We look after private lawns under contract. We own the machines, run them all season and repair them in our own workshop. We need a small robotic lawn mower that can start work in a garden on the day we deliver it.

1. 4,000 machines a year.
2. It keeps a lawn of up to 800 m² cut at least once every two days, and runs about four hours on a charge.
3. It works without a boundary wire. It must find the lawn's edge, drops and obstacles by itself.
4. It climbs and descends 40% slopes, and keeps all wheels on the ground over a 15 mm hollow under one wheel.
5. It cuts at least 160 mm wide. The height is set by hand without tools, from 30 mm or lower to 50 mm or higher, in marked steps of at most 8 mm.
6. At most 550 mm long, 400 mm wide and 250 mm high in any position of its wheels, and at most 9 kg. One person carries it.
7. It uses our present charging stations: 29.4 V, 2.3 A, through two sprung contacts 58 mm apart and 85 mm above the ground, facing the machine's front. A wire loop in the station signals the way in.
8. It stays outdoors all season and is hosed down: IPX5.
9. It complies with IEC 60335-2-107. The blade stands still within two seconds of a lift or a press on the stop control. It can be made dead for handling.
10. It survives a hand leaning with 200 N on its stop control or front, and 100 N on an outer front corner.
11. The blade is changed in the garden within five minutes, and the battery in our workshop within half an hour, both with ordinary hand tools.

The maker should be an established garden-machinery firm with its own assembly and test lines, machining and sheet-metal work, and regular suppliers of castings, plastics, rubber, springs, motors, batteries and electronics.

**Design reasoning**

**What the slope and the station settle**

I start with the hill. At the 9 kg limit on 40%, gravity pulls back with 33 N (88 N × 0.371). I allow 15% rolling drag in grass, another 12 N. Two driven wheels of 66 mm radius then need 45 N × 0.066 m / 2 = 1.5 Nm each. A 36 mm brushless motor of 0.04 Nm on an 80:1 planetary gear of 70% efficiency gives 2.2 Nm, and 4.5 Nm at peak, which is also the gear's rating. At 4,800 rpm the wheel turns at 60 rpm, or 0.41 m/s. I choose brushless motors because the operator runs them daily and repairs them himself.

The station's 29.4 V means seven lithium-ion cells in series. Two strings give 25.9 V and 5 Ah, or 130 Wh. Four hours then allow a mean draw of 32 W, so the blade must spend most of its time well below its rated load.

With a 180 mm blade the machine covers 0.41 × 0.18 × 3,600 = 270 m² an hour. If a third is lost to overlap and turning, 800 m² takes about four and a half hours: two charges with 2.2 hours or more on the station between them.

**Four wheels on a lumpy lawn**

The drive wheels go at the rear, the blade 148 mm ahead of them, and two casters in front. A rigid front is simplest, but over a hollow it leaves one caster hanging. I want a hanging caster to mean "lifted", so a rigid front would stop the blade at every dip. The whole front therefore becomes a wing that rocks 5° each way on a pivot. With casters 222 mm apart, that takes up 19 mm.

The pivot is a stainless tube, 16 mm outside and 11 mm inside, so the wing's harness passes through its middle. Its worst load comes when someone holds the machine up by the wing: about 6.7 kg hanging 0.2 m behind the neck, or 13 Nm. That is 42 MPa in the journal and, besides the nut's preload, at most 74 MPa at the thread's root, against a yield of about 240 MPa. The plastic round the pivot is weaker, and its stress is still to be worked out. Dogs on the tub and the wing limit the roll, and a rubber boot covers the joint.

Each caster stem is 7.94 mm stainless bar in plain bushes. Lifted, it drops 6 mm and takes a magnet away from a Hall switch. A lost magnet or a broken wire therefore also reads as a lift.

**Seeing the edge in time**

A camera would need a clean window on a machine that throws grass. I use a 60 GHz radar in each of two horns, looking down through the plastic, and two ultrasonic sensors looking ahead. The radars sit 103 mm ahead of the casters' contact points. At 0.41 m/s that leaves a quarter of a second to see a drop and stop, so the horns have to reach out that far.

**A blade that moves and stays guarded**

The height could be set under a fixed guard. But a guard low enough for a 25 mm cut would plough through a 60 mm lawn. So the guard moves with the blade. The blade motor stands in a cup with a three-start outer thread of 36 mm lead, turning in a fixed acetal drum. The range from 25 to 60 mm takes 350°. A dish-shaped shield under the cup is both guard and hand wheel, and its wall ends 3.5 mm below the blade at every height. Grips stand outside that wall, and eight ticks mark the 5 mm steps.

So coarse a thread may not hold itself. A ball plunger drops into a 90° dimple at each step. Its spring starts at 19 N, which at 30 mm radius holds 0.57 Nm. The motor's peak reaction is 0.28 Nm and the unit's weight adds about 0.06 Nm. The motor's lead lies in a loose coil above the motor and follows the turn.

The blade is a four-armed star of hardened 420 stainless, ground on both edges of each arm, so it can be turned over. It runs at 4,000 rpm on a 60 W motor. With hub and rotor its inertia is about 0.00025 kg m², so rated torque stops it in 0.8 s.

**Shells, metal and seals**

At 4,000 a year, injection moulds suit all the shells. The tub carries everything, so it is glass-filled polyamide with 3.5 mm walls. Hood, keypad pod and wing are ASA, for the sun. The lid lies mostly under the hood and is ABS. The skirt takes the knocks and is polypropylene. One degree of draft runs through most of the shells. The bush seats must be true, so they are cored small and reamed.

Flat metal is laser-cut, except the charge contacts: at two a machine they are worth a small blanking die. Bearings, lip seals, gearmotors, battery, radars and connectors are bought.

Each gearmotor bolts to a moulded flange and slides into the tub's axle barrel as a cartridge. The gear reaches into the wheel, so the tread's full-radius band, 92 to 120 mm from the middle, straddles the gear's face at 106 mm. The load therefore passes close to the gear's own bearings, which carry the wheel; their life is to be tested. A hexagon of 8 mm drives the rim, and one screw holds it.

Lip seals close the three turning shafts and the cup. Foam gaskets close lid, pod, wing and horns, and membrane vents let tub and wing breathe. A key switch under the tail breaks the battery's circuit.

**Putting it together, and taking it apart**

Drives, key switch, pivot, drum and cutting unit go into the tub first, then battery, strap and main board. The wing base slides onto the pivot and takes a circlip. Its leads are plugged in, its top is closed and the caster wheels follow. The keypad's lead is 450 mm long, so the finished top can be plugged in while it lies beside the tub. Skirt and shield go on before the top, then come the lid's eight screws from below, the wheels and last the blade.

The battery pays for this order. Two lid screws hide behind the drive wheels, and the strap's rear screw lies 1 mm from the main board's edge, so the board must come out too. That is sixteen screws out and back. I accept it to keep the pack low and the top free of a hatch.

**Check against the brief**

1. 4,000 a year: met; every process suits it.
2. 800 m² in two days: met on paper, but steep parts may wait longer in wet weather, which is open (see 4). Four hours: to be tested, since it rests on the 32 W mean and a full pack, while charging ends at 29.0 V.
3. No wire: sensors provided; edge, drop and obstacle detection to be tested.
4. Slope: torque met, 2.2 Nm against 1.5. Grip to be tested. Uphill the drive wheels carry about 79% of the weight and need a grip of 0.51, or up to 0.7 with the grass's drag. Downhill they carry about 51% and need 0.78 before drag helps, which wet grass may not give. A sliding machine cannot stop at a drop. So whenever the grass may be wet, also from dew or after the pod's rain sensor has dried, the processor keeps the machine off slopes above a set limit, and those parts of the lawn wait for dry grass. The limit is the steepest slope on which it stops short of a drop on wet grass; its angle is still to be found in tests before release. If it is under 40%, the brief is missed in the wet, so the buyer must be asked whether steep parts may wait. Hollow: met, 19 mm, and 15.4 mm with both casters swung inward. If the dogs' tolerance eats that last 0.4 mm, the stem's drop keeps the wheel down, though the blade may stop.
5. Cut: met, 180 mm wide, 25 to 60 mm high in 5 mm steps. The shield's wall bends grass down just before the blade reaches it; cut quality is to be tested.
6. Size: met. Length is 486 mm and height 224.5 mm over the stop button. Width is 296 mm over the wheels, and 344 mm with both casters swung outward. Mass: met, about 7.5 kg, which one person carries by the tub's two bars.
7. Station: contacts met, at ±29 mm with their flats around 85 mm high. Current met, 1.15 A for each 2.5 Ah string. Coils on the wing's board pick up the station's loop; finding the way in is to be tested.
8. IPX5: to be tested. Inside the sealed body the blade motor must also shed about 14 W at full blade load (72 W in, 59 W out), so the motor's temperature needs a test.
9. Standard: not yet met, and to be tested as a whole. The guard's 3.5 mm exceeds the 3 mm asked for, and the blade's stop is calculated at 0.8 s. The key makes the machine dead. A lift at the rear alone leaves the casters down, so there only the main board's tilt sensor can stop the blade. It must let a 40% slope pass, or 22°, and by then the drive wheels hang about 107 mm up, so a rear lift is not yet met. Before release the tail needs a lift sensor of its own that brakes the blade as the drive wheels leave the ground; its kind has to be worked out, and it may cost another sealed opening in the tub. The model still lacks this sensor.
10. Hand loads: to be tested. The stop button's rim lands on the pod at about 1 MPa. The horn is the weak place, with 100 N about 53 mm out from the wing's edge. The tray's stress under those 5.3 Nm must be calculated before release.
11. Blade: four screws and one hexagon key, so five minutes is met. Battery: hand tools only, but the half hour is to be tested.

design.py (build123d, millimetres) builds the pieces and their assembly, and ends with product, the parts list, where each made piece names the folder of its shop programs. Its other words: bodies: what moves as one, the first standing still; joins: how the copies of a body hold; joints: a tree, each at 0 in the pose drawn; holds_by: the pair that keeps a setting, or hand, or load; lifted: off the floor for this move; stops: copies that meet at the end of a range; couples: gears, screws, belts and cables; followers: pushed along until they touch; rolls: how it runs on the floor; springs: their two ends; cables: drawn only; order: each copy with the way it comes from, and how far; show: about six seconds of the product at work; along: threaded on before the wire is fixed; yearly: how many are made in a year; spec: the ratings, loads, sizes and flows of such a product; turn: leaves its place by turning; drives: what moves each axis; unit: two parts of one bought reducer or screw. Part 1 of 3:

FILE: design.py
"""Robotic lawn mower with a radar wing. x runs to the rear, y to its right, z up; the origin lies under the rear axle."""
import functools
import math

from build123d import *


# ---------------------------------------------------------------- sizes
# A plan is a list of corners (x, y, radius); a half plan runs from nose to tail on the right side.
DRAFT, PIN_DRAFT = 1.0, 0.5
SHELL, WALL, THIN = 3.5, 3.0, 2.5  # the body's shells, the other mouldings and the small ones
BOSS_D, PILOT_D, CLEAR_D, HEAD_ROOM_D = 8.0, 2.8, 3.9, 7.8  # for 3.5 tapping screws
SMALL_BOSS_D, SMALL_PILOT_D, SMALL_CLEAR_D = 6.5, 2.3, 3.2  # for 2.9 tapping screws
BOARD_T, STRIP_CORNER, M4_CLEAR = 1.6, 2, 4.5
PRESS, SEAL_PRESS = 0.2, 0.3  # how much smaller a moulded seat is than its ball bearing, and than its rubber-cased seal
BUSH_WALL, BUSH_OVERSIZE, REAM_STOCK = 1, 0.04, 0.5  # the plain bushes come that much over their H7 seats, which are cored small and reamed

# Axes
AXLE_Z = 66  # also the drive wheel's radius
HALF_WIDTH = 148
BLADE_X = -148
CUT_LOW, CUT_HIGH, CUT_NOW, CUT_STEP = 25, 60, 40, 5
NECK_Z, ROLL = 119, 5
STEM_X, STEM_Y, TRAIL = -312, 111, 23
STEM_DROP = 6

# Tub
TUB_NOSE = -250
TUB_PLAN = [(TUB_NOSE, 38, 100), (-238, 101, 9), (-215, 104, 7), (-201, 69, 8), (-117, 69, 8), (-80, 118, 9), (53, 118, 16), (60, 40, 200)]
TUB_FLOOR, TUB_RIM, TUB_TOP = 96, 161, 173
ARCH_R = 76
POST_STEP, POST_FOOT = (-241, 105, 86, 86, 12), 107  # the relief under each front corner: x, y, length, width, radius
BAR_FROM, BAR_TO, BAR_W, BAR_FOOT = (-222, 102.5), (-74, 117.5), 14, 141
KEEL_Y, BARREL_R = 72, 30.5
WELL_X, WELL_FLOOR = -91, 84  # battery well
KEEL_SIDE = [(WELL_X - 1.5, 170, 0), (WELL_X, WELL_FLOOR, 6), (-38, WELL_FLOOR, 3), (-25, 50, 0), (10, 50, 0), (14, 112, 25), (70, 150, 0), (70, 170, 0)]
SOCKET_R, SOCKET_BORE_R, SOCKET_BACK, SOCKET_FLOOR, SOCKET_END = 40, 27.5, 69, 71.8, 80
FLANGE_SCREW_R, FLANGE_BOSS_D = 36, 7
COLLAR_FOOT, COLLAR_SEAT = 80, 82.5  # the cutting unit's collar
LID_SCREWS = [(-221, 84, 172), (-160, 54, 178), (-80, 94, 193), (46.5, 96, 169)]  # x, y, top of the well
SKIRT_SCREWS = [(-206, 28), (-103, 53)]
VENT_X, VENT_Y, VENT_D = -226, 42, 8
RIB_Y = 28  # ribs behind the pack and under the main board
NICHE_X, NICHE_W, NICHE_FOOT, NICHE_TOP = 14, 36, 98, 137  # under the tail, for the safety key
LOCK_Z, LOCK_D, LOCK_FLATS, LOCK_THREAD_L, LOCK_DEPTH = 122, 19, 17, 16, 30  # its switch, for a 19 mm double-D panel hole

# Lid, hood and keypad pod
LID_LAP, LID_GAP, LID_FOOT, LID_LEDGE, DOME_INSET = 3.0, 0.5, TUB_RIM + 0.3, 178, 2.5
LID_SEAL_T, LID_SEAL_W, LID_SEAL_SQUEEZE, CHANNEL_FOOT = 3, 3.6, 0.9, 171
HOOD_PLAN = [(-302, 14, 45), (-291, 36, 9), (-277, 47, 9), (-264, 103, 18), (-212, 111, 7), (-199, 68, 8), (-119, 76, 8), (-82, 122, 7), (58, 120, 17), (66, 34, 200)]
HOOD_SIDE = [(-340, 159, 0), (-275, 180, 400), (-200, 193.5, 1500), (-55, 213.5, 250), (-8, 210.7, 100), (42, 189, 70), (100, 189, 0)]  # x, z, radius
HOOD_SCREWS = [(-229, 60, 177), (-56, 70, 201), (25, 70, 185)]  # x, y, foot of the boss
POD_X, POD_L, POD_W, POD_R, POD_SEAM, POD_TOP = -151, 111, 86, 13, 212, 220
POD_SEAT, GASKET_W, GASKET_T, GASKET_GAP = 182, 3.2, 1.5, 1.0
POD_SCREWS, POD_BOSS_FOOT = [(-194, 30), (-107, 30)], 208
LID_WINDOW = (-139.5, 0, 82, 45, 6)
MAT_T, MAT_BORDER = 1, 3
KEYS, KEY_D, KEY_RISE = [(-141, 24), (-121, 24)], 16, 0.7
PLUNGER_D, SWITCH_H = 5, 5.3  # under each key
LAMPS, LAMP_D = [(-138, -7.5), (-138, 7.5), (-120, 0)], 3.5
LIGHT_PIPE_D, LIGHT_PIPE_L = 3, 13
RAIN_X, RAIN_Y, RAIN_PAD, RAIN_Z = -199, 3.5, (11, 20), 218
RAIN_PIN_D, RAIN_PIN_L, RAIN_HEAD_D, RAIN_HEAD_H, RAIN_HEAD_R = 2, 17, 4.5, 1.2, 0.6
STOP_X, STOP_D, STOP_TOP = -165, 41, 224.5
STOP_TRAVEL, STOP_FLOOR, STOP_STEM_D, STOP_CROWN_T = 3, 211, 6.2, 3
STOP_LAND, STOP_GUIDE_FOOT, STOP_GUIDE_D = 211.8, 187, 11  # with its washer the guide is over 26 long, so a blow on the cap's rim does not wedge the stem
STOP_SPRING_D, STOP_WIRE, STOP_SPRING_FREE, STOP_COILS = 9, 0.8, 11.4, 2.5
STOP_GLAND_R, STOP_PILOT_D, DRAIN_W, DRAIN_H = 4.28, 2.45, 4, 2.2
STOP_MAGNET_Z, STOP_MAGNET_D, STOP_MAGNET_BORE, MAGNET_T, CARRIER_FLOOR, CARRIER_PILOT = 199, 20, 15, 3, 2, 0.6
STOP_HALL_R, LIFT_HALL_R = 12.8, 12.2  # from each magnet's axis to its Hall switch

# Skirt
SKIRT_PLAN = [(-260, 26, 60), (-247, 73, 40), (-194, 125, 22), (-118, 133, 100), (-50, 141, 4)]
SKIRT_HEM, SKIRT_KNEE, SKIRT_END = 37, 64, -70
SKIRT_SLOPE = [  # height, half plan
    (73, [(-254, 25, 55), (-241, 69, 36), (-190, 118, 20), (-118, 128, 100), (-50, 137, 4)]),
    (87, [(-246, 23, 45), (-230, 56, 28), (-186, 80, 18), (-118, 102, 100), (-50, 127, 4)]),
    (TUB_FLOOR, [(-238, 21, 35), (-220, 44, 20), (-182, 54, 16), (-118, 72, 100), (-50, 120, 4)])]
SLOTS, SLOT_W = [((-203, 86), (-184, 113)), ((-187, 70), (-160, 119)), ((-165, 73), (-138, 122)), ((-146, 77), (-120, 124)), ((-127, 82), (-103, 124)), ((-104, 93), (-87, 123))], 6.5
TOOTH_PITCH, TOOTH_W, TOOTH_H = 10, 5.5, 7
ACCESS_D = 9  # the driver's way to the lid screws

# Wing
WING_BACK = -288
WING_PLAN = [(-383, 18, 120), (-374, 70, 100), (-365, 131, 30), (-283, 134, 5), (-301, 52, 6), (-303, 36, 2), (WING_BACK, 33, 5)]
WING_FLOOR, WING_SEAM, WING_DECK, WING_EDGE = 106, 143, 160, 2
SCOOP_TOP, SCOOP_FOOT = [(-420, 110, 0), (-390, 80, 6), (-384, 60, 6)], [(-420, 120, 0), (-370, 92, 6), (-350, 70, 6)]  # the scoop starts under the rim, which carries the gasket all round
BRIDGE_PLAN, BRIDGE_TOP = [(-382.5, 16, 100), (-379, 35, 4), (-302, 48, 4), (-310, 18, 60)], 169
CHIN, CHIN_FOOT = (-302, 0, 30, 54, 5), 95  # the block that carries the neck
PRONG_X, PRONG_Y, PRONG_L, PRONG_W, PRONG_R, PRONG_FOOT = -352, 29, 44, 26, 4, 76
HORN_PLAN = [(-411, 96, 10), (-362, 95, 4), (-355, 107, 4), (-313, 107, 6), (-313, 129, 8), (-413, 139, 10), (-421, 118, 30)]
TRAY_PLAN = [(-412, 95, 11), (-332, 93, 4), (-332, 131, 4), (-414, 140, 11), (-422, 118, 30)]
GUSSET_PLAN, GUSSET_T = [(-408, 97, 1), (-366, 76, 1), (-360, 97, 1)], 4
HORN_FLOOR, HORN_TOP, TRAY_END = 145, 172, -354
HORN_SCREWS = [(-409, 118), (-376, 114), (-324, 119)]  # one each side of the radar, in wells of the tray, and one through the deck
HORN_CABLE, HORN_CABLE_D = (-345, 119), 13  # the hole passes the radar's plug
# x, y, mouth of the well; the second pair stands out under the floor
WING_SCREWS = [(-353, 105, WING_FLOOR), (-312, 62, CHIN_FOOT), (-303, 20, CHIN_FOOT), (-298.5, 121, WING_FLOOR)]  # the last pair holds the rear corners down on the gasket
NOSE_SCREW_X, WING_WELL_TOP, WING_VENT = -368, 147, (-310, 84)
RADAR_X, RADAR_Y, RADAR_Z, RADAR_L, RADAR_W, RADAR_SCREWS = -392.5, 116, 152, 20, 30, 11.5
SONAR_Z, SONAR_D, SONAR_HOLE = 121, 10, 13
SHOE_T, SHOE_W, SHOE_L, SHOE_H, SHOE_SCREW_X = 0.91, 14, 30, 16, -354
SHOE_SLEEVE_D = 7  # passes through the floor, so that the contact is clamped metal on metal

# Neck, measured forward from the axle
NECK_R, NECK_TUB_END, NECK_WING_END, NECK_PAD, WING_PAD = 20, 263, 268, 245.5, 292
DOG_L, DOG_FROM, DOG_TO = 12, 262, 276
PIVOT_D, PIVOT_PLAY, PIVOT_BORE, PIVOT_AF, PIVOT_COLLAR_L, PIVOT_BREAK = 16, 0.06, 11, 19.05, 3.8, 0.5  # the collar is the 3/4 in hexagon of the bar
PIVOT_NUT_AF, PIVOT_NUT_T = 24, 8  # ISO 4035 M16
PIVOT_TAIL, PIVOT_THREAD_L, PIVOT_PITCH, PIVOT_NOSE, PIVOT_GROOVE_AT, PIVOT_GROOVE_D, PIVOT_GROOVE_W = 28, 13, 1.5, 33.5, 30.1, 15.2, 1.1  # groove to DIN 471
BOOT_FROM, BOOT_FOLDS, BOOT_PITCH, BOOT_CUFF, BOOT_R, BOOT_T, BOOT_STRETCH = 250.5, 4, 7, 4, 25.5, 1.6, 1.1

# Drive wheels, measured outward from the middle
MOTOR_BACK, MOTOR_D, GEAR_BACK, GEAR_D, GEAR_FACE, GEAR_SCREW_R, RATIO = 12, 36, 64, 32, 106, 13, 80
SHAFT_D, HEX_AF, HEX_PLAY, PILOT_FROM, HEX_FROM, FLANGE_T = 10, 8, 0.1, 114.5, 122, 3.5
RIM_IN, RIM_FACE, RIM_R, RIM_NECK_R, RIM_BARREL_R = 76, 146, 46, 44, 52
RIM_STEP, RIM_KEY_W, TYRE_STRETCH = (124, 131), 10, 0.9
LUGS, CARCASS_R, TOOTH_SPAN, TOOTH_ROOT = 16, 61, (129, 144), 50
BLOCK_ROWS, BLOCK_L, BLOCK_W, BLOCK_DRAFT = [(119.5, 0, 20), (103, 0.5, -20), (87, 0, 20)], 13, 13, 22  # place along the axle, part of a pitch, skew
CAP_D, CAP_T = 45, 2
CAP_WELL_R, CAP_WELL_DEPTH, CAP_ARM_R, CAP_ARM_T, CAP_ARM_W, CAP_BARB, CAP_RAMP = 20.5, 6.5, 18, 1.5, 10, 0.8, 0.7

# Casters
CASTER_R, CASTER_W, CASTER_FACE_R, CASTER_CROWN, CASTER_GROOVES = 38, 32, 28, 6, 12
STEM_D, STEM_BAR, STEM_BEND_R, STEM_KNEE, STEM_ELBOW, STEM_LEG = 8, 7.938, 12, 84, (6, 68), 30  # 5/16 in bar in bores of 8
STEM_TIP, STEM_TAP, TUBE_FOOT, TUBE_TOP, STEM_BUSH_L = 4.8, 9, 101, 118, 7.5
STEM_CAP_BORE, STEM_CAP_L = 15.5, 25  # shuts the stem's tube off from the wing's inside
STEM_THREADS = [(3, 2.5), (4, 3.3)]  # thread and tap drill at the top and in the axle
CASTER_SEAT, BEARING_R, BEARING_W, BEARING_RIB = -10, 11, 7, 1  # two 608 bearings

BLADE_D, BLADE_T, BLADE_TIP_W, BLADE_ROOT_R, BLADE_BEVEL, BLADE_EDGE_L, BLADE_SCREW_R = 180, 1.52, 14, 30, 25, 40, 14
HUB_D, HUB_T, HUB_BOSS_D, HUB_L, HUB_SPIGOT_D, HUB_BREAK = 37, 7, 18, 14.5, 13, 0.3
DRIVE_KEY_W, DRIVE_KEY_L, DRIVE_KEY_Z, SHAFT_KEYWAY, HUB_KEYWAY = 2, 10, -8, 1.2, 1  # DIN 6885 for a shaft of 8
CUP_OVER_BLADE, CUP_R, CUP_WALL, CUP_H, CUP_LIP_R, CUP_SEAT = 17, 30, 2.4, 98, 35, 10.5
LEAD, STARTS, THREAD_FROM, THREAD_DEPTH, THREAD_ROOT_W, THREAD_FLANK, THREAD_PLAY, THREAD_RAMP = 36, 3, 50, 2, 5.2, 30, 0.3, 4.5
CUP_SEAL_D, CUP_SEAL_W, CUP_SEAL_GRIP, BAND_FROM = 80, 8, 0.5, 2.5  # the lip runs on the seamless band under the thread
DRUM_EAR_R, DRUM_EAR_Z, DRUM_SEGMENT, DETENT_Z, DETENT_DEPTH, DETENT_CONE = 50, 108, 70, 134, 1.0, 90
CUTTER_D, CUTTER_L, CUTTER_SHAFT_D, CUTTER_END_D, CUTTER_SCREW_R = 42, 64, 10, 8, 18
CUTTER_LEAD_D, COIL_R, COIL_TURNS = 4.5, 19, 2.5  # the motor's lead is coiled in the cup
FORK_X, FORK_Y, FORK_FLOOR, FORK_TOP = -110.5, -16, 178.5, 185  # the drum's post holds its end over the cup's highest place
HUB_BORE, BLADE_BORE = CUTTER_END_D + 0.02, HUB_SPIGOT_D + 0.2
SHIELD_R, SHIELD_CORNER, SHIELD_HOLE_R, SHIELD_SCREW_R, SHIELD_GRIPS = 97, 11, 21.2, 25, 12
GUARD_LAP = 3.5  # the shield's wall reaches that far below the blade; IEC 60335-2-107 asks for 3
TICK_R, TICK_W, TICK_L, TICK_STEP, TICK_DEPTH = 84, 1.5, 4, 2, 0.5

# Pack and boards
PACK_X, PACK_L, PACK_W, PACK_H, PAD_T, PAD_SQUEEZED = -65, 42, 132, 70, 3, 2
STRAP_T, STRAP_W, STRAP_BEND, STRAP_FOOT_L, STRAP_FEET = 0.91, 24, 1, 15, [(-95, 110), (-34, 98)]
MAIN_BOARD, MAIN_Z, MAIN_SCREWS = (8.5, 0, 83, 176, 3), 153, [(-24, 83), (31, 83)]
KEY_BOARD_PLAN, KEY_Z, KEY_SCREWS = [(-202, 12, 2), (-185, 12, 2), (-185, 35, 2), (-114.5, 35, 2), (-114.5, 20, 2), (-100.5, 20, 2)], 203, [(-178, 28), (-131, 13)]
KEY_BOARD_HOLE = 13.5
WING_BOARD_X, WING_BOARD_Z = -333, 125
WING_BOARD, WING_BOARD_SCREWS = (WING_BOARD_X, 0, 23, 236, 2), [(WING_BOARD_X, y) for y in (-98, -48, 0, 48, 98)]
# Connectors. A family has: length for each way, length besides, width, height, height with its plug, amperes
FAMILIES = {"Micro-Fit 3.0": (1.5, 3.65, 7.4, 9.9, 17.6, 5), "Mini-Fit Jr": (2.1, 1.2, 9.6, 12.8, 23.9, 9), "JST PH": (2, 1.9, 4.5, 6, 9, 2), "JST GH": (1.25, 3.25, 4.25, 4.05, 7.3, 1)}
# On one board, only sockets with the same pins take the same plug
CONNECTORS = {"Drive": ("Micro-Fit 3.0", 8), "Blade": ("Mini-Fit Jr", 8), "Keypad": ("Micro-Fit 3.0", 12), "Safety": ("Micro-Fit 3.0", 4), "Power": ("Micro-Fit 3.0", 6), "Wing": ("Micro-Fit 3.0", 10),
              "Feed": ("Micro-Fit 3.0", 2), "Link": ("JST GH", 5), "Sensor": ("JST PH", 4), "Sonar": ("JST PH", 2)}
MAIN_SOCKET_X, KEY_SOCKET = -20, (-108, 0)
MAIN_SOCKETS = {"left": (-69, "Drive"), "blade": (-44, "Blade"), "keypad": (-17, "Keypad"), "key": (4, "Safety"), "pack": (20, "Power"), "wing": (43, "Wing"), "right": (69, "Drive")}  # y, connector
WING_SOCKETS = {"left radar": (-82, "Sensor"), "left sonar": (-64.5, "Sonar"), "feed": (-38, "Feed"), "link": (-27, "Link"), "charge": (20, "Power"), "right sonar": (64.5, "Sonar"), "right radar": (82, "Sensor")}

# Sizes that follow
STEM_TOP = TUBE_TOP + 1 + STEM_DROP
RIM_PILOT_D = SHAFT_D + 0.15
CUP_Z = CUT_NOW + CUP_OVER_BLADE
DRUM_TOP = CUT_LOW + CUP_OVER_BLADE + CUP_H
PACK_Z = WELL_FLOOR + SHELL + PAD_SQUEEZED
STRAP_Z = PACK_Z + PACK_H + PAD_SQUEEZED
CAP_CATCH = CAP_WELL_DEPTH + WALL
HEX_TO = RIM_FACE - CAP_WELL_DEPTH
SHIELD_DROP = CUP_OVER_BLADE + GUARD_LAP
LOCK = Location((NICHE_X + (LOCK_Z - NICHE_FOOT) * math.tan(math.radians(PIN_DRAFT)), 0, LOCK_Z), (0, 90 + PIN_DRAFT, 0))  # z out of the niche's face
SIDES = [Location((0, 0, AXLE_Z), (turn, 0, 0)) for turn in (90, -90)]  # z outward along the left and the right axle
NECK = Location((0, 0, NECK_Z), (0, -90, 0))  # z forward along the neck
ADD, CUT, KEEP = Mode.ADD, Mode.SUBTRACT, Mode.INTERSECT


# ---------------------------------------------------------------- sketches and bodies that the pieces share
def lean(height, angle=DRAFT):
    return height * math.tan(math.radians(angle))


def both(half):
    """The whole plan of a half plan."""
    return [(x, -y, r) for x, y, r in half] + half[::-1]


def oblong(x, y, length, width, r):
    return [(x + a * length / 2, y + b * width / 2, r) for a, b in ((-1, -1), (1, -1), (1, 1), (-1, 1))]


def bends(plan):
    """For each corner: its place, its radius, the ways in and out, the angle it turns by, and the bisector to the left."""
    spots = [Vector(x, y) for x, y, _ in plan]
    for k, (here, (_, _, r)) in enumerate(zip(spots, plan)):
        a, b = (here - spots[k - 1]).normalized(), (spots[(k + 1) % len(spots)] - here).normalized()
        yield here, r, a, b, math.atan2(a.cross(b).Z, a.dot(b)), Vector(-a.Y - b.Y, a.X + b.X).normalized()


def drawn_in(plan, inset):
    """The plan that lies inset inside this one."""
    hand, corners = math.copysign(1, sum(turn for *_, turn, _ in bends(plan))), []
    for here, r, _, _, turn, left in bends(plan):
        tip = here + left * (hand * inset / math.cos(turn / 2))
        corners.append((tip.X, tip.Y, max(r - inset * hand * math.copysign(1, turn), 0.5) if r else 0))
    return corners


def outline(plan, inset=0.0, z=0.0, plane=Plane.XY):
    """Sketch of a plan with rounded corners, drawn in by inset, at height z over the plane."""
    corners = []
    for here, r, a, b, turn, left in bends(drawn_in(plan, inset)):
        tip, run = here + Vector(0, 0, z), r * abs(math.tan(turn / 2))
        corners.append((tip - a * run, tip + left * math.copysign(r / math.cos(turn / 2) - r, turn), tip + b * run, r))
    edges = []
    for (start, middle, end, r), following in zip(corners, corners[1:] + corners[:1]):
        assert (following[0] - end).dot(following[1] - middle) > 0, f"corner radii overlap at {end}"
        edges += [Edge.make_three_point_arc(start, middle, end)] if r else []
        edges.append(Edge.make_line(end, following[0]))
    return plane.location * Face(Wire(edges))


def stack(sketches):
    """A body with straight flanks from sketch to sketch."""
    with BuildPart() as body:
        loft(sketches, ruled=True)
    return body.part


def drafted(plan, start, end, inset=0.0, angle=DRAFT, edge=0.0, plane=Plane.XY):
    """A plan extruded from start to end, narrowing by the draft; edge rounds its far rim."""
    way, far = math.copysign(1, end - start), inset + lean(abs(end - start), angle)
    rim = [(far + edge * (1 - math.cos(t)), end - way * edge * (1 - math.sin(t))) for t in (k * math.pi / 6 for k in range(4))] if edge else [(far, end)]
    return stack([outline(plan, i, z, plane) for i, z in [(inset, start), *rim]])


def turned(profile):
    """A profile of (radius, z) or (radius, z, corner radius) revolved about z."""
    with BuildPart() as body:
        revolve(outline([(*p, 0)[:3] for p in profile], plane=Plane.XZ), axis=Axis.Z)
    return body.part


def peg(d, start, end, angle=DRAFT):
    """A round boss or core pin of diameter d at start, narrowing toward end."""
    return turned([(0, start), (d / 2, start), (d / 2 - lean(abs(end - start), angle), end), (0, end)])


def across(plan, half, inset=0.0):
    """A side view in x and z, extruded to both sides."""
    with BuildPart() as body:
        extrude(outline(plan, inset, plane=Plane.XZ), amount=half, both=True)
    return body.part


def pairs(spots):
    """Each place on the left and on the right."""
    return [(x, s * y, *rest) for x, y, *rest in spots for s in (-1, 1)]


def sided(plan, side):
    return [(x, side * y, r) for x, y, r in plan]


def polar(r, degrees):
    return r * math.cos(math.radians(degrees)), r * math.sin(math.radians(degrees))


def ring(r0, r1, z0, z1):
    return turned([(r0, z0), (r1, z0), (r1, z1), (r0, z1)])


def well_wall(top, foot):
    """The solid post for a well that a screw is driven up through; it widens toward its foot."""
    return peg(HEAD_ROOM_D + 4.6, top, foot, -DRAFT)


def well_room(top, foot, plate=WALL, head=HEAD_ROOM_D, hole=CLEAR_D):
    return turned([(0, top + 0.5), (hole / 2, top + 0.5), (hole / 2, top - plate), (head / 2, top - plate), (head / 2 + lean(top - plate - foot), foot), (0, foot)])


def pilot(mouth, floor, d=PILOT_D):
    """The cored hole for a tapping screw, with its lead-in."""
    way = math.copysign(1, floor - mouth)
    return turned([(0, mouth), (d / 2 + 0.4, mouth), (d / 2, mouth + way * 0.5), (d / 2 - lean(abs(floor - mouth), PIN_DRAFT), floor), (0, floor)])


@functools.cache
def under_hood(depth):
    """All that lies more than depth under the hood's face."""
    return across([*HOOD_SIDE, (HOOD_SIDE[-1][0], TUB_FLOOR, 0), (HOOD_SIDE[0][0], TUB_FLOOR, 0)], HALF_WIDTH, depth)


# ---------------------------------------------------------------- tub, lid, hood and skirt
def key_niche(inset):
    """Open to the rear and below; with an inset, together with its wall."""
    plan = both([(NICHE_X, NICHE_W / 2, 3), (NICHE_X + 60, NICHE_W / 2 + lean(60), 0)])
    with BuildPart() as niche:
        add(drafted(plan, NICHE_FOOT, MAIN_Z, -inset, PIN_DRAFT))
        add(across([(0, AXLE_Z, 0), (90, AXLE_Z, 0), (90, NICHE_TOP + lean(90), 0), (0, NICHE_TOP, 0)], NICHE_W, -inset), mode=KEEP)
    return niche.part


def double_d(play, start, end):
    """The key switch's barrel, or its hole."""
    with BuildPart() as barrel:
        add(peg(LOCK_D + play, start, end, 0))
        Box(2 * LOCK_D, LOCK_FLATS + play, 4 * LOCK_DEPTH, mode=KEEP)
    return barrel.part


def tub_body(inset, top):
    """The tub's outer form; with an inset, the room in it."""
    with BuildPart() as keel:
        add(across(KEEL_SIDE, KEEL_Y + 5, inset))
        add(drafted(oblong(0, 0, 300, 2 * KEEL_Y, 0), MAIN_Z, 30, inset), mode=KEEP)
    with BuildPart() as below:
        for side in (-1, 1):  # wheel arches, which open toward the sides
            arch = [(-ARCH_R, 0, 0), (90, 0, 0), (90, AXLE_Z + ARCH_R, 0), (-ARCH_R, AXLE_Z + ARCH_R, ARCH_R - 1)]
            add(drafted(arch, side * 125, 0, -inset, plane=Plane.XZ))
        with Locations((-100, 0, TUB_FLOOR + inset)):
            Box(400, 300, TUB_FLOOR, align=(Align.CENTER, Align.CENTER, Align.MAX))
        for x, y, *size in pairs([POST_STEP]):
            add(drafted(oblong(x, y, *size), TUB_FLOOR - 5, POST_FOOT + inset, -inset))
        add(keel.part, mode=CUT)
    with BuildPart() as body:
        add(drafted(both(TUB_PLAN), top, 40, inset - lean(top - TUB_RIM)))
        add(below.part, mode=CUT)
        add(key_niche(inset), mode=CUT)
    return body.part


def motor_socket():
    """The end of the axle barrel: a grooved ring with four screw bosses."""
    with BuildPart() as pockets:
        add(turned([(BARREL_R - 0.2, SOCKET_END), (SOCKET_R - 2.2, SOCKET_END), (SOCKET_R - 2.4, SOCKET_FLOOR), (BARREL_R, SOCKET_FLOOR)]))
        with PolarLocations(FLANGE_SCREW_R, 4, 45):
            add(peg(FLANGE_BOSS_D, SOCKET_END, SOCKET_FLOOR, -DRAFT), mode=CUT)
    with BuildPart() as socket:
        add(turned([(0, 0), (BARREL_R, 0), (BARREL_R, SOCKET_BACK - 1.5), (SOCKET_R + 0.2, SOCKET_BACK), (SOCKET_R, SOCKET_END), (0, SOCKET_END)]))
        add(pockets.part, mode=CUT)
        with PolarLocations(FLANGE_SCREW_R, 4, 45):
            add(pilot(SOCKET_END, SOCKET_END - 10.3), mode=CUT)
    return socket.part


def barrel_bore():
    mouth = SOCKET_BORE_R
    return turned([(0, 0), (mouth - lean(SOCKET_END, PIN_DRAFT), 0), (mouth, SOCKET_END - 0.5), (mouth + 0.4, SOCKET_END), (0, SOCKET_END)])


def pivot_seat():
    return peg(PIVOT_D + 0.4, NECK_TUB_END, NECK_PAD - 1, PIN_DRAFT)


def neck_socket(wall, tube_d, tube_end, ring_end, turn):
    """A tube for the pivot inside a ring for the boot; the ring ends in two dogs that limit the roll."""
    way = math.copysign(1, tube_end - wall)
    tip, middle = ring_end + way * DOG_L, (DOG_FROM + DOG_TO) / 2
    slope = lean(abs(tip - wall), PIN_DRAFT)
    with BuildPart() as socket:
        add(turned([(NECK_R - THIN, wall), (NECK_R, wall), (NECK_R - slope, tip), (NECK_R - THIN + slope, tip)]))
        gap = [(0, 0, 0), (*polar(40, -45 - ROLL / 2), 0), (*polar(40, 45 + ROLL / 2), 0)]
        with PolarLocations(0, 2, turn):
            add(drafted(gap, tip + way, ring_end, -lean(abs(tip + way - middle))), mode=CUT)
        add(peg(tube_d, wall, tube_end))
        for angle in (45, 135):
            with Locations(Rot(0, 0, angle)):
                add(drafted(oblong(0, 0, 2 * NECK_R - THIN, 2, 0), wall, ring_end - way, angle=PIN_DRAFT))
    return socket.part


def bar_plan(side):
    (x0, y0), (x1, y1) = BAR_FROM, BAR_TO
    return sided([(x0, y0, 0), (x1, y1, 0), (x1, y1 - BAR_W, 0), (x0, y0 - BAR_W, 0)], side)


def well_foot(x):
    return POST_FOOT if x < -200 else AXLE_Z + ARCH_R - 1 if x > 0 else TUB_FLOOR


@functools.cache
def make_tub():
    floor = TUB_FLOOR + SHELL
    with BuildPart() as room:
        add(tub_body(SHELL, TUB_TOP + 1))
        for x, y in pairs(MAIN_SCREWS):
            with Locations((x, y)):
                add(peg(SMALL_BOSS_D, MAIN_Z, MAIN_Z - 20, -DRAFT), mode=CUT)
        for x, top in STRAP_FEET:
            with Locations((x, 0)):
                add(peg(BOSS_D - 0.5, top, AXLE_Z, -PIN_DRAFT), mode=CUT)
        for side in (-1, 1):
            add(drafted(oblong(PACK_X + PACK_L / 2 + 9.5, side * RIB_Y, 17, 1.5, 0), MAIN_Z, AXLE_Z - 10, angle=-PIN_DRAFT), mode=CUT)
            add(drafted(oblong(PACK_X, side * (PACK_W / 2 + 2.4), 1.8, 4, 0), floor - 1, WELL_FLOOR, angle=-PIN_DRAFT), mode=CUT)
            add(drafted(oblong(42, side * RIB_Y, 16, 1.8, 0), MAIN_Z, 110, angle=-PIN_DRAFT), mode=CUT)
        add(drafted(oblong(-NECK_PAD - 2, 0, 4 + 2 * lean(NECK_Z - 12 - floor, PIN_DRAFT), 28, 0), floor - 1, NECK_Z + 14, angle=PIN_DRAFT), mode=CUT)  # seat of the pivot's nut
        for side in (-1, 1):  # the nut drops between two cheeks, which hold it against turning, onto a rib
            add(drafted(oblong(PIVOT_NUT_T / 2 - NECK_PAD - 1, side * (PIVOT_NUT_AF + SHELL) / 2, PIVOT_NUT_T + 3, SHELL, 0), floor - 1, NECK_Z + 9, angle=PIN_DRAFT), mode=CUT)
        add(drafted(oblong(PIVOT_NUT_T / 2 - NECK_PAD - 1, 0, PIVOT_NUT_T + 2, THIN, 0), floor - 1, NECK_Z - PIVOT_NUT_AF / math.sqrt(3)), mode=CUT)
    with BuildPart() as tub:
        for side in (-1, 1):  # carrying bars, hollow from below
            add(drafted(bar_plan(side), TUB_RIM, BAR_FOOT))
            add(drafted(bar_plan(side), BAR_FOOT - 1, TUB_RIM - WALL, THIN), mode=CUT)
        add(tub_body(0, TUB_RIM))
        add(drafted(both(TUB_PLAN), TUB_RIM, TUB_TOP))  # the upstand that carries the seal
        with Locations(*SIDES):
            add(motor_socket())
        with Locations(NECK):
            add(neck_socket(-TUB_NOSE - 2, PIVOT_D + 6, NECK_TUB_END, DOG_FROM, 0))
        add(room.part, mode=CUT)
        with Locations(*SIDES):
            add(barrel_bore(), mode=CUT)
        with Locations(NECK):
            add(pivot_seat(), mode=CUT)
        with Locations(LOCK):
            add(double_d(0.2, 1, -SHELL - 1), mode=CUT)
        for x, y, top in pairs(LID_SCREWS):
            with Locations((x, y)):
                add(well_wall(top, well_foot(x) + 2))
                add(well_room(top, well_foot(x) - 1), mode=CUT)
        with Locations((BLADE_X, 0)):  # collar for the cup and its seal, bosses for the drum
            seat = CUP_SEAL_D / 2
            add(peg(CUP_SEAL_D + 2 * WALL + 0.6, floor - 1, COLLAR_FOOT))
            add(turned([(0, COLLAR_FOOT), (CUP_R + THREAD_PLAY, COLLAR_FOOT), (CUP_R + THREAD_PLAY, COLLAR_SEAT), (seat - SEAL_PRESS / 2 - 0.08, COLLAR_SEAT),
                        (seat - SEAL_PRESS / 2 + 0.07, floor - 0.8), (seat + 0.6, floor), (0, floor)]), mode=CUT)
            with PolarLocations(DRUM_EAR_R, 4, 45):
                add(peg(BOSS_D, DRUM_EAR_Z, floor - 1, -DRAFT))
                add(pilot(DRUM_EAR_Z, DRUM_EAR_Z - 8), mode=CUT)
        with Locations(*pairs(SKIRT_SCREWS)):
            add(peg(BOSS_D, floor - 1, TUB_FLOOR + 13))
            add(pilot(TUB_FLOOR, TUB_FLOOR + 11), mode=CUT)
        with Locations(*pairs(MAIN_SCREWS)):
            add(pilot(MAIN_Z, MAIN_Z - 8.7, SMALL_PILOT_D), mode=CUT)
        for x, top in STRAP_FEET:
            with Locations((x, 0)):
                add(pilot(top, WELL_FLOOR - 1 if x > PACK_X else floor), mode=CUT)
        with Locations((VENT_X, VENT_Y, TUB_FLOOR + SHELL / 2)):
            Cylinder(VENT_D / 2, SHELL, mode=CUT)
    return tub.part


def dome(inset):
    """The lid's crown, with a trough for the pod that drains to the front."""
    with BuildPart() as body:
        add(drafted(both(TUB_PLAN), CHANNEL_FOOT - 1 if inset else LID_LEDGE - 1, POD_TOP, DOME_INSET + inset - lean(8) * bool(inset)))
        add(under_hood(SHELL + LID_GAP + inset), mode=KEEP)
        add(drafted(oblong(POD_X - 30, 0, POD_L + 64, POD_W + 4, POD_R + 2), POD_TOP, POD_SEAT - inset, -inset), mode=CUT)
    return body.part


@functools.cache
def make_lid():
    with BuildPart() as channel:
        add(drafted(both(TUB_PLAN), TUB_RIM - 1, LID_LEDGE - WALL, -LID_GAP - 0.1))
        add(drafted(both(TUB_PLAN), LID_LEDGE, CHANNEL_FOOT, LID_SEAL_W), mode=CUT)
    with BuildPart() as lid:
        add(drafted(both(TUB_PLAN), LID_FOOT, LID_LEDGE, -LID_LAP, edge=1.5))
        add(dome(0))
        add(channel.part, mode=CUT)
        add(dome(SHELL), mode=CUT)
        with BuildPart() as bosses:
            for x, y, foot in pairs(LID_SCREWS):
                with Locations((x, y)):
                    add(peg(BOSS_D, foot, POD_TOP, -DRAFT))
            for x, y, foot in pairs(HOOD_SCREWS):
                with Locations((x, y)):
                    add(peg(BOSS_D + 6.5, foot - THIN, POD_TOP, -DRAFT))
            add(under_hood(SHELL + 2), mode=KEEP)
        for x, y, foot in pairs(LID_SCREWS):
            with Locations((x, y)):
                add(pilot(foot, foot + 11), mode=CUT)
        for x, y, foot in pairs(HOOD_SCREWS):  # cups that take the hood's bosses
            with Locations((x, y)):
                add(peg(BOSS_D + 1, foot, POD_TOP, -DRAFT), mode=CUT)
                add(peg(CLEAR_D, foot - THIN, foot, 0), mode=CUT)
        with Locations(*pairs(POD_SCREWS)):
            add(well_wall(POD_BOSS_FOOT, POD_SEAT - 1))
            add(well_room(POD_BOSS_FOOT, POD_SEAT - SHELL - 1, THIN), mode=CUT)
        add(drafted(oblong(*LID_WINDOW), POD_SEAT - SHELL, POD_SEAT), mode=CUT)
    return lid.part


POD_PLAN = oblong(POD_X, 0, POD_L, POD_W, POD_R)
# Gaskets: outer edge, width, thickness
LID_SEAL = drawn_in(both(TUB_PLAN), -0.2), LID_SEAL_W, LID_SEAL_T
POD_GASKET = drawn_in(POD_PLAN, -0.5), GASKET_W, GASKET_T
WING_GASKET = drawn_in(both(WING_PLAN), 0.3), GASKET_W, GASKET_T
HORN_GASKET = HORN_PLAN, GASKET_W, GASKET_T


def gasket(plan, width, thickness):
    with BuildPart() as seal:
        extrude(outline(plan), amount=thickness, dir=(0, 0, 1))
        extrude(outline(plan, width), amount=thickness, dir=(0, 0, 1), mode=CUT)
    return seal.part


def make_lid_seal():
    return gasket(*LID_SEAL)


@functools.cache
def make_hood():
    with BuildPart() as hood:
        add(drafted(both(HOOD_PLAN), TUB_RIM + 4, POD_TOP, -0.4))
        add(under_hood(0), mode=KEEP)
        add(under_hood(SHELL), mode=CUT)
        add(drafted(POD_PLAN, POD_TOP, POD_SEAT, -0.8), mode=CUT)
        with BuildPart() as underside:
            for x, y, foot in pairs(HOOD_SCREWS):
                with Locations((x, y)):
                    add(peg(BOSS_D, foot, POD_TOP, -DRAFT))
            add(under_hood(SHELL / 2), mode=KEEP)
        for x, y, foot in pairs(HOOD_SCREWS):
            with Locations((x, y)):
                add(pilot(foot, foot + 7.8), mode=CUT)
    return hood.part


def skirt_body(inset, hem=SKIRT_HEM):
    """The blade chamber's form."""
    levels = [outline(both(SKIRT_PLAN), inset + lean(hem - SKIRT_HEM, 2), hem), outline(both(SKIRT_PLAN), inset + lean(SKIRT_KNEE - SKIRT_HEM, 2), SKIRT_KNEE - 0.3 * inset)]
    levels += [outline(both(plan), inset * inward, z - inset * down) for (z, plan), (inward, down) in zip(SKIRT_SLOPE, ((0.7, 0.8), (0.45, 0.95), (0.3, 1)))]
    return stack(levels)


@functools.cache
def skirt_openings():
    with BuildPart() as openings:
        for side in (-1, 1):
            for (x0, y0), (x1, y1) in SLOTS:
                with Locations(Location(((x0 + x1) / 2, side * (y0 + y1) / 2), math.degrees(math.atan2(side * (y1 - y0), x1 - x0)))):
                    add(drafted(oblong(0, 0, math.hypot(x1 - x0, y1 - y0) + SLOT_W, SLOT_W, 2.8), TUB_FLOOR + 1, SKIRT_KNEE + 2, -0.3))
        with Locations(*[(x, y) for x, y, _ in pairs(LID_SCREWS) if x < SKIRT_END]):
            add(peg(ACCESS_D + 1, TUB_FLOOR + 1, SKIRT_KNEE - 4))
    return openings.part


@functools.cache
def make_skirt():
    with BuildPart() as skirt:
        add(skirt_body(0))
        add(skirt_body(SHELL, SKIRT_HEM - 1), mode=CUT)
        clear = -SKIRT_END
        add(across([(SKIRT_END - 1.5, 0, 0), (90, 0, 0), (90, AXLE_Z + clear, 0), (SKIRT_END + 1.5, AXLE_Z + clear, clear)], HALF_WIDTH), mode=CUT)  # clears the wheels
        add(drafted(oblong(WELL_X + 48, 0, 100, 2 * KEEL_Y + 2, 4), WELL_FLOOR, TUB_FLOOR + 1), mode=CUT)
        with Locations((BLADE_X, 0)):
            add(peg(CUP_SEAL_D + 2 * WALL + 1.8, WELL_FLOOR, TUB_FLOOR + 1), mode=CUT)
        add(skirt_openings(), mode=CUT)
        with Locations(*pairs(SKIRT_SCREWS)):
            add(peg(CLEAR_D + 0.2, TUB_FLOOR - 2 * WALL, TUB_FLOOR + 1), mode=CUT)
        with Locations((VENT_X, VENT_Y)):
            add(peg(VENT_D + 8, WELL_FLOOR - 6, TUB_FLOOR + 1), mode=CUT)
        add(drafted(oblong(SKIRT_PLAN[0][0] + SHELL + 1.5, 0, 6, THIN, 0), SKIRT_KNEE - 1, SKIRT_HEM + 1, angle=PIN_DRAFT))  # points at the shield's ticks
        hem = outline(both(SKIRT_PLAN), SHELL / 2, SKIRT_HEM).outer_wire()
        nose = hem.param_at_point((SKIRT_PLAN[0][0] + SHELL / 2, 0, SKIRT_HEM))
        spots = [(nose + k * TOOTH_PITCH / hem.length) % 1 for k in range(-27, 28)]
        places = [Plane(hem @ u, x_dir=hem % u, z_dir=(0, 0, 1)) for u in spots if (hem @ u).X < SKIRT_END - TOOTH_W / 2]
        with Locations(*places):  # the comb that lifts the grass
            add(drafted(oblong(0, 0, TOOTH_W, SHELL - 0.5, 0), 0, -TOOTH_H, angle=3))
    return skirt.part


# ---------------------------------------------------------------- keypad pod
def stop_stem_r(z):
    return STOP_STEM_D / 2 - lean(STOP_TOP - STOP_CROWN_T - z, PIN_DRAFT)


def rain_pad(margin=0.0):
    return oblong(RAIN_X - 4, 0, RAIN_PAD[0] + 8 + 2 * margin, RAIN_PAD[1] + 2 * margin, 3)


@functools.cache
def make_pod():
    roof, well_r = POD_TOP - MAT_T - THIN, STOP_D / 2 + 0.4
    with BuildPart() as recess:
        extrude(outline(POD_PLAN, MAT_BORDER - 0.2, POD_TOP), amount=-MAT_T)
        extrude(outline(rain_pad(), z=POD_TOP), amount=-MAT_T, mode=CUT)
    with BuildPart() as pod:
        add(drafted(POD_PLAN, POD_SEAT + GASKET_GAP, POD_SEAM))
        add(drafted(POD_PLAN, POD_SEAM, POD_TOP, 1, edge=1.2))
        add(drafted(POD_PLAN, POD_SEAT, roof, THIN), mode=CUT)
        add(recess.part, mode=CUT)
        add(drafted(oblong(RAIN_X + 1, 0, RAIN_PAD[0] + 3, RAIN_PAD[1] + 2, 1), roof + 1, RAIN_Z - THIN))
        add(drafted(rain_pad(-1.2), POD_TOP, RAIN_Z), mode=CUT)  # the rain pins stand in a notch that drains to the front
        with Locations((STOP_X, 0)):  # the button's well, with the stem's guide, the O-ring's gland and a ring that centres the guide washer
            add(drafted(oblong(0, 0, DRAIN_W + 3.6, POD_W - 4, 0), roof + 1, STOP_FLOOR - 2))
            add(peg(2 * (well_r + THIN), roof + 1, STOP_FLOOR - THIN))
            add(peg(STOP_GUIDE_D, STOP_FLOOR - 1, STOP_GUIDE_FOOT))
            add(turned([(0, POD_TOP), (well_r + 0.1, POD_TOP), (well_r, STOP_FLOOR), (7.7, STOP_FLOOR), (7.5, STOP_LAND + 1.4), (6.15, STOP_LAND + 1.4), (6.05, STOP_LAND), (STOP_GLAND_R, STOP_LAND),
                        (STOP_GLAND_R, STOP_LAND - 1.9), (stop_stem_r(STOP_LAND) + 0.18, STOP_LAND - 1.9), (stop_stem_r(STOP_GUIDE_FOOT) + 0.15, STOP_GUIDE_FOOT), (0, STOP_GUIDE_FOOT)]), mode=CUT)
        with Locations(*pairs([(STOP_X, STOP_D / 2 - 1 + POD_W / 4, STOP_FLOOR + DRAIN_H / 2)])):  # the well drains to both sides
            Box(DRAIN_W, POD_W / 2, DRAIN_H, mode=CUT)
        with Locations(*pairs(POD_SCREWS)):
            add(peg(BOSS_D, POD_BOSS_FOOT, roof + 1, -DRAFT))
            add(pilot(POD_BOSS_FOOT, roof), mode=CUT)
        with Locations(*pairs(KEY_SCREWS)):
            add(peg(SMALL_BOSS_D, KEY_Z + BOARD_T, roof + 1, -DRAFT))
            add(pilot(KEY_Z + BOARD_T, roof, SMALL_PILOT_D), mode=CUT)
        with Locations(*pairs(KEYS)):
            add(peg(KEY_D + 1, roof - 1, POD_TOP), mode=CUT)
        with Locations(*LAMPS):
            add(peg(LIGHT_PIPE_D + 0.1, roof - 1, POD_TOP, 0), mode=CUT)
        with Locations(*pairs([(RAIN_X, RAIN_Y)])):
            add(peg(RAIN_PIN_D + 0.1, RAIN_Z - THIN, RAIN_Z, 0), mode=CUT)
    return pod.part


def make_pod_gasket():
    return gasket(*POD_GASKET)


def mat_plan():
    """The pod's face, notched round the rain sensor."""
    plan, (_, rear_left, rear_right, _) = drawn_in(POD_PLAN, MAT_BORDER), rain_pad(0.2)
    return plan + [(plan[0][0], rear_right[1], 0.5), rear_right, rear_left, (plan[0][0], rear_left[1], 0.5)]


MAT_HOLES = [(STOP_X, 0, STOP_D + 1.2), *[(x, y, LAMP_D) for x, y in LAMPS]]


def make_key_mat():
    with BuildPart() as mat:
        extrude(outline(mat_plan()), amount=MAT_T)
        for x, y, d in MAT_HOLES:
            with Locations((x, y)):
                Hole(d / 2)
        with Locations(*pairs(KEYS)):  # raised keys, each with a plunger down to its switch
            add(turned([(0, 0), (KEY_D / 2, 0), (KEY_D / 2, MAT_T), (KEY_D / 2 - 1.2, MAT_T + KEY_RISE), (0, MAT_T + KEY_RISE)]))
            add(peg(PLUNGER_D, 0, KEY_Z + BOARD_T + SWITCH_H + MAT_T - POD_TOP))
    return mat.part


STOP_STEM_END = STOP_GUIDE_FOOT - CARRIER_PILOT


def make_stop_button():
    r, under, foot = STOP_D / 2, STOP_TOP - STOP_CROWN_T, STOP_FLOOR + STOP_TRAVEL
    with BuildPart() as button:
        add(turned([(0, STOP_TOP), (r - 0.2, STOP_TOP, 2.5), (r, foot), (r - 1.7, foot), (r - 2, under, 0.8), (STOP_STEM_D / 2, under, 0.5), (stop_stem_r(STOP_STEM_END), STOP_STEM_END), (0, STOP_STEM_END)]))
        add(pilot(STOP_STEM_END, STOP_STEM_END + 12, STOP_PILOT_D), mode=CUT)
    return button.part


def make_magnet_carrier():
    """A thimble on the stem's end: it is the button's upper stop, and holds the magnet up round the guide, next to the Hall switches."""
    seat, bore, top = STOP_MAGNET_BORE / 2 - 0.05, STOP_GUIDE_D / 2 + 0.3, STOP_MAGNET_Z + MAGNET_T
    foot, shoulder, pocket = STOP_GUIDE_FOOT - CARRIER_FLOOR, STOP_MAGNET_Z - 1.5, stop_stem_r(STOP_STEM_END) + 0.05
    with BuildPart() as carrier:
        add(turned([(SMALL_CLEAR_D / 2, foot), (seat - lean(shoulder - foot), foot, 1), (seat, shoulder), (seat + 1.5, shoulder), (seat + 1.5, STOP_MAGNET_Z), (seat, STOP_MAGNET_Z), (seat, top - 0.4), (seat - 0.3, top),
                    (bore, top), (bore - lean(top - STOP_GUIDE_FOOT), STOP_GUIDE_FOOT), (pocket, STOP_GUIDE_FOOT), (pocket, STOP_STEM_END), (SMALL_CLEAR_D / 2, STOP_STEM_END)]))
    return carrier.part


STOP_SPRING_Z = STOP_LAND + 1.6
STOP_SPRING_L = STOP_TOP - STOP_CROWN_T - STOP_SPRING_Z


def make_stop_spring():
    return ring(STOP_SPRING_D / 2 - STOP_WIRE, STOP_SPRING_D / 2, 0, STOP_SPRING_L)


def make_rain_pin():
    return turned([(0, RAIN_HEAD_H), (RAIN_HEAD_D / 2, RAIN_HEAD_H, RAIN_HEAD_R), (RAIN_HEAD_D / 2, 0), (RAIN_PIN_D / 2, 0), (RAIN_PIN_D / 2, -RAIN_PIN_L), (0, -RAIN_PIN_L)])


# ---------------------------------------------------------------- wing and neck
WING_PARTING = WING_DECK - WING_EDGE
SONAR_X = PRONG_X - PRONG_L / 2 + lean(WING_SEAM - SONAR_Z)


WING_WELLS = [*pairs(WING_SCREWS), (NOSE_SCREW_X, 0, WING_FLOOR)]


def scoop(inset, top):
    """The hollow under the wing's nose."""
    return stack([outline(both(SCOOP_TOP), -1.25 * inset, top), outline(both(SCOOP_FOOT), -1.25 * inset, WING_FLOOR)])


def wing_hull(inset):
    """The wing base's outer form; with an inset, the room in it."""
    top, taper = WING_SEAM + bool(inset), lean(WING_PARTING - WING_SEAM)
    with BuildPart() as hull:
        add(drafted(both(WING_PLAN), top, WING_FLOOR + inset, inset + taper, edge=0 if inset else WING_EDGE))
        add(scoop(inset, top), mode=CUT)
        for x, y in pairs([(PRONG_X, PRONG_Y)]):
            add(drafted(oblong(x, y, PRONG_L, PRONG_W, PRONG_R), WING_SEAM, PRONG_FOOT + inset, inset, edge=0 if inset else WALL))
        add(drafted(oblong(*CHIN), top, CHIN_FOOT + inset, inset, edge=0 if inset else WING_EDGE))
    return hull.part


def bush_seat(d, start, end, cored=False):
    """The seat for the bushes of a shaft of d, as reamed or as cored."""
    return peg(d + 2 * BUSH_WALL - REAM_STOCK * cored, start, end, PIN_DRAFT * cored)


@functools.cache
def make_wing_base():
    return wing_base_body(False)


def wing_base_body(cored):
    floor = WING_FLOOR + WALL
    with BuildPart() as room:
        add(wing_hull(WALL))
        add(drafted(oblong(2 - WING_PAD, 0, 4 + 2 * lean(NECK_Z - 12 - CHIN_FOOT, PIN_DRAFT), 25, 0), CHIN_FOOT, NECK_Z + 13, angle=PIN_DRAFT), mode=CUT)  # seat of the inner bush
        with Locations(*WING_BOARD_SCREWS):
            add(peg(SMALL_BOSS_D, WING_BOARD_Z, floor - 1, -DRAFT), mode=CUT)
    with BuildPart() as base:
        add(wing_hull(0))
        with Locations(NECK):
            add(neck_socket(-WING_BACK + 1, PIVOT_D + 8.4, NECK_WING_END, DOG_TO, 90))
        add(room.part, mode=CUT)
        with Locations(NECK):
            add(bush_seat(PIVOT_D, NECK_WING_END, WING_PAD + 1, cored), mode=CUT)
        with Locations(*pairs([(STEM_X, STEM_Y)])):  # caster tubes
            add(turned([(0, TUBE_FOOT), (8.3, TUBE_FOOT), (8.5, floor - 1), (8, floor - 1), (7.8, TUBE_TOP), (0, TUBE_TOP)]))
            add(bush_seat(STEM_D, TUBE_FOOT, TUBE_TOP, cored), mode=CUT)
        with BuildPart():  # the nose screw's post ends in the scoop's wall
            with Locations((NOSE_SCREW_X, 0)):
                add(well_wall(WING_WELL_TOP, floor))
            add(scoop(WALL / 2, WING_SEAM), mode=CUT)
        for x, y, foot in pairs(WING_SCREWS):
            with Locations((x, y)):
                add(well_wall(WING_WELL_TOP, floor - 0.5 if abs(y) > CHIN[3] / 2 else foot + 2.5))
                if abs(y) > CHIN[3] / 2 and foot < WING_FLOOR:
                    add(peg(HEAD_ROOM_D + 2 * WALL, floor - 1, foot))
        for x, y, foot in WING_WELLS:
            with Locations((x, y)):
                add(well_room(WING_WELL_TOP, foot - 1), mode=CUT)
        with Locations(WING_VENT):
            add(peg(VENT_D + 2 * WALL, floor - 1, WING_FLOOR + SHELL))
            add(peg(VENT_D, WING_FLOOR, WING_FLOOR + SHELL, 0), mode=CUT)
        with Locations(*WING_BOARD_SCREWS):
            add(pilot(WING_BOARD_Z, floor, SMALL_PILOT_D), mode=CUT)
        for side in (-1, 1):
            with Locations((SONAR_X + WALL / 2, side * PRONG_Y, SONAR_Z)):
                Cylinder(SONAR_HOLE / 2, WALL + 2, rotation=(0, 90, 0), mode=CUT)
            with Locations((SHOE_SCREW_X, side * PRONG_Y, PRONG_FOOT + WALL / 2)):
                Cylinder(SHOE_SLEEVE_D / 2 + 0.05, WALL, mode=CUT)
    return base.part


def make_wing_gasket():
    return gasket(*WING_GASKET)

def tray_room(side):
    with BuildPart() as room:
        add(drafted(sided(TRAY_PLAN, side), WING_DECK + 1, HORN_FLOOR + THIN, WALL))
        add(drafted(both(WING_PLAN), HORN_FLOOR, WING_DECK + 2, -0.2), mode=CUT)
        add(drafted(oblong(TRAY_END + 30, side * STEM_Y, 60, 80, 0), HORN_FLOOR, WING_DECK + 2), mode=CUT)
    return room.part


@functools.cache
def make_wing_top():
    foot, roof = WING_SEAM + GASKET_GAP, WING_DECK - WALL
    with BuildPart() as top:
        add(drafted(both(WING_PLAN), WING_PARTING, foot))
        add(drafted(both(WING_PLAN), WING_PARTING, WING_DECK, edge=WING_EDGE - 0.2))
        add(drafted(both(BRIDGE_PLAN), WING_PARTING, BRIDGE_TOP, 0.3, 3, THIN))
        for side in (-1, 1):  # radar trays, each stiffened by a gusset
            add(drafted(sided(TRAY_PLAN, side), WING_PARTING, HORN_FLOOR, edge=WING_EDGE))
            add(drafted(sided(TRAY_PLAN, side), WING_PARTING, WING_DECK))
            add(drafted(sided(GUSSET_PLAN, side), WING_PARTING, WING_PARTING - GUSSET_T))
        add(drafted(both(WING_PLAN), foot - 1, roof, WALL), mode=CUT)
        add(drafted(both(BRIDGE_PLAN), roof - 1, BRIDGE_TOP - WALL, WALL + 0.5, 3), mode=CUT)
        for side in (-1, 1):
            add(tray_room(side), mode=CUT)
        for x, y, _ in WING_WELLS:
            ceiling = roof if y else BRIDGE_TOP - WALL
            with Locations((x, y)):
                add(peg(BOSS_D, WING_WELL_TOP, ceiling + 1, -DRAFT))
                add(pilot(WING_WELL_TOP, ceiling + 0.8), mode=CUT)
        with Locations(*pairs(HORN_SCREWS[:-1])):
            add(peg(11, WING_DECK, HORN_FLOOR + 1, -DRAFT))
            add(well_room(WING_DECK, HORN_FLOOR - 1, WALL, 6.8, SMALL_CLEAR_D), mode=CUT)
        with Locations(*pairs(HORN_SCREWS[-1:])):
            add(peg(SMALL_CLEAR_D, roof, WING_DECK + 1, 0), mode=CUT)
        with Locations(*pairs([HORN_CABLE])):
            add(peg(HORN_CABLE_D, roof, WING_DECK + 1, 0), mode=CUT)
        with Locations(*pairs([(RADAR_X, RADAR_Y + s * RADAR_SCREWS) for s in (-1, 1)])):
            add(peg(5, RADAR_Z, HORN_FLOOR + 1, -DRAFT))
            add(pilot(RADAR_Z, RADAR_Z - 5.5, 1.7), mode=CUT)
    return top.part


def horn(side):
    with BuildPart() as cover:
        add(drafted(sided(HORN_PLAN, side), WING_DECK + GASKET_GAP, HORN_TOP, angle=2, edge=WALL))
        add(drafted(sided(HORN_PLAN, side), WING_DECK - 1, HORN_TOP - THIN, THIN, 2, 1), mode=CUT)
        with Locations(*[(x, side * y) for x, y in HORN_SCREWS]):
            add(peg(SMALL_BOSS_D, WING_DECK, HORN_TOP - 1, -DRAFT))
            add(pilot(WING_DECK, HORN_TOP - THIN, SMALL_PILOT_D), mode=CUT)
    return cover.part


def make_horn_gasket():
    return gasket(*HORN_GASKET)


def make_right_horn():
    return horn(1)


def make_left_horn():
    with BuildPart() as cover:
        add(horn(1))
        mirror(about=Plane.XZ, mode=Mode.REPLACE)
    return cover.part


def make_pivot():
    """z = 0 is the collar's rear face; the tail has an M16 x 1.5 thread. A socket over the journal drives it by the collar."""
    r, fit, bore = PIVOT_D / 2, (PIVOT_D - PIVOT_PLAY) / 2, PIVOT_BORE / 2
    groove = PIVOT_GROOVE_AT + PIVOT_GROOVE_W
    with BuildPart() as pivot:
        extrude(outline(hexagon(PIVOT_AF)), amount=PIVOT_COLLAR_L)
        Hole(bore + 1)
        add(turned([(bore, PIVOT_BREAK - PIVOT_TAIL), (bore + PIVOT_BREAK, -PIVOT_TAIL), (r - 1, -PIVOT_TAIL), (r, 1 - PIVOT_TAIL), (r, PIVOT_COLLAR_L), (fit, PIVOT_COLLAR_L),
                    (fit, PIVOT_GROOVE_AT), (PIVOT_GROOVE_D / 2, PIVOT_GROOVE_AT), (PIVOT_GROOVE_D / 2, groove), (fit, groove),
                    (fit, PIVOT_NOSE - PIVOT_BREAK), (fit - PIVOT_BREAK, PIVOT_NOSE), (bore + PIVOT_BREAK, PIVOT_NOSE), (bore, PIVOT_NOSE - PIVOT_BREAK)]))
    return pivot.part


BOOT_L = 2 * BOOT_CUFF + BOOT_FOLDS * BOOT_PITCH


def boot_faces():
    """The inner and the outer face of the bellows. Its cuffs are stretched on the rings of the tub and the wing, and its folds twist with the roll."""
    valley = NECK_R + 0.2
    inner, outer = [(NECK_R - BOOT_STRETCH, 0)], [(valley + BOOT_T, 0)]
    for k in range(BOOT_FOLDS + 1):
        z = BOOT_CUFF + k * BOOT_PITCH
        inner += [(valley, z - 1.4), (valley, z + 1.4)] if k else [(NECK_R - BOOT_STRETCH, z + 0.6)]
        outer += [(valley + BOOT_T, z - 0.3), (valley + BOOT_T, z + 0.3)] if k else [(valley + BOOT_T, z + 0.3)]
        if k < BOOT_FOLDS:
            inner += [(BOOT_R - BOOT_T, z + BOOT_PITCH / 2 - 0.5), (BOOT_R - BOOT_T, z + BOOT_PITCH / 2 + 0.5)]
            outer += [(BOOT_R, z + BOOT_PITCH / 2 - 1.6, 0.8), (BOOT_R, z + BOOT_PITCH / 2 + 1.6, 0.8)]
    return inner[:-2] + [(NECK_R - BOOT_STRETCH, z - 0.6), (NECK_R - BOOT_STRETCH, BOOT_L)], outer[:-1] + [(valley + BOOT_T, BOOT_L)]


def make_boot():
    inner, outer = boot_faces()
    return turned(inner + outer[::-1])


def folded(spine, thickness, radius, width):
    """A strip bent along a line of (x, z) corners on its right-hand face, centred on y = 0."""
    spots = [Vector(*p) for p in spine]
    ways = [(b - a).normalized() for a, b in zip(spots, spots[1:])]
    lefts = [Vector(-w.Y, w.X) * thickness for w in ways]
    near, far = [(*spine[0], 0)], [(spots[0].X + lefts[0].X, spots[0].Y + lefts[0].Y, 0)]
    for spot, a, b, la, lb in zip(spots[1:], ways, ways[1:], lefts, lefts[1:]):
        to_left, other = a.cross(b).Z > 0, spot + la + lb
        near.append((spot.X, spot.Y, radius + thickness * to_left))
        far.append((other.X, other.Y, radius + thickness * (not to_left)))
    near.append((*spine[-1], 0))
    far.append((spots[-1].X + lefts[-1].X, spots[-1].Y + lefts[-1].Y, 0))
    with BuildPart() as strip:
        add(across(near + far[::-1], width / 2))
        fillet([edge for edge in strip.edges() if abs(edge.length - thickness) < 0.01 and any(edge.distance_to((x, y, z)) < 0.01 for x, z in (spine[0], spine[-1]) for y in (-width / 2, width / 2))], STRIP_CORNER)
    return strip.part


SHOE_X = PRONG_X - PRONG_L / 2 + 0.7 - SHOE_T
SHOE_SPINE = [(0, SHOE_H), (0, 0), (SHOE_L, 0)]


def make_charge_shoe():
    with BuildPart() as shoe:
        add(folded(SHOE_SPINE, SHOE_T, WALL, SHOE_W))
        with Locations((SHOE_SCREW_X - SHOE_X, 0, SHOE_T)):
            Hole(M4_CLEAR / 2)
    return shoe.part
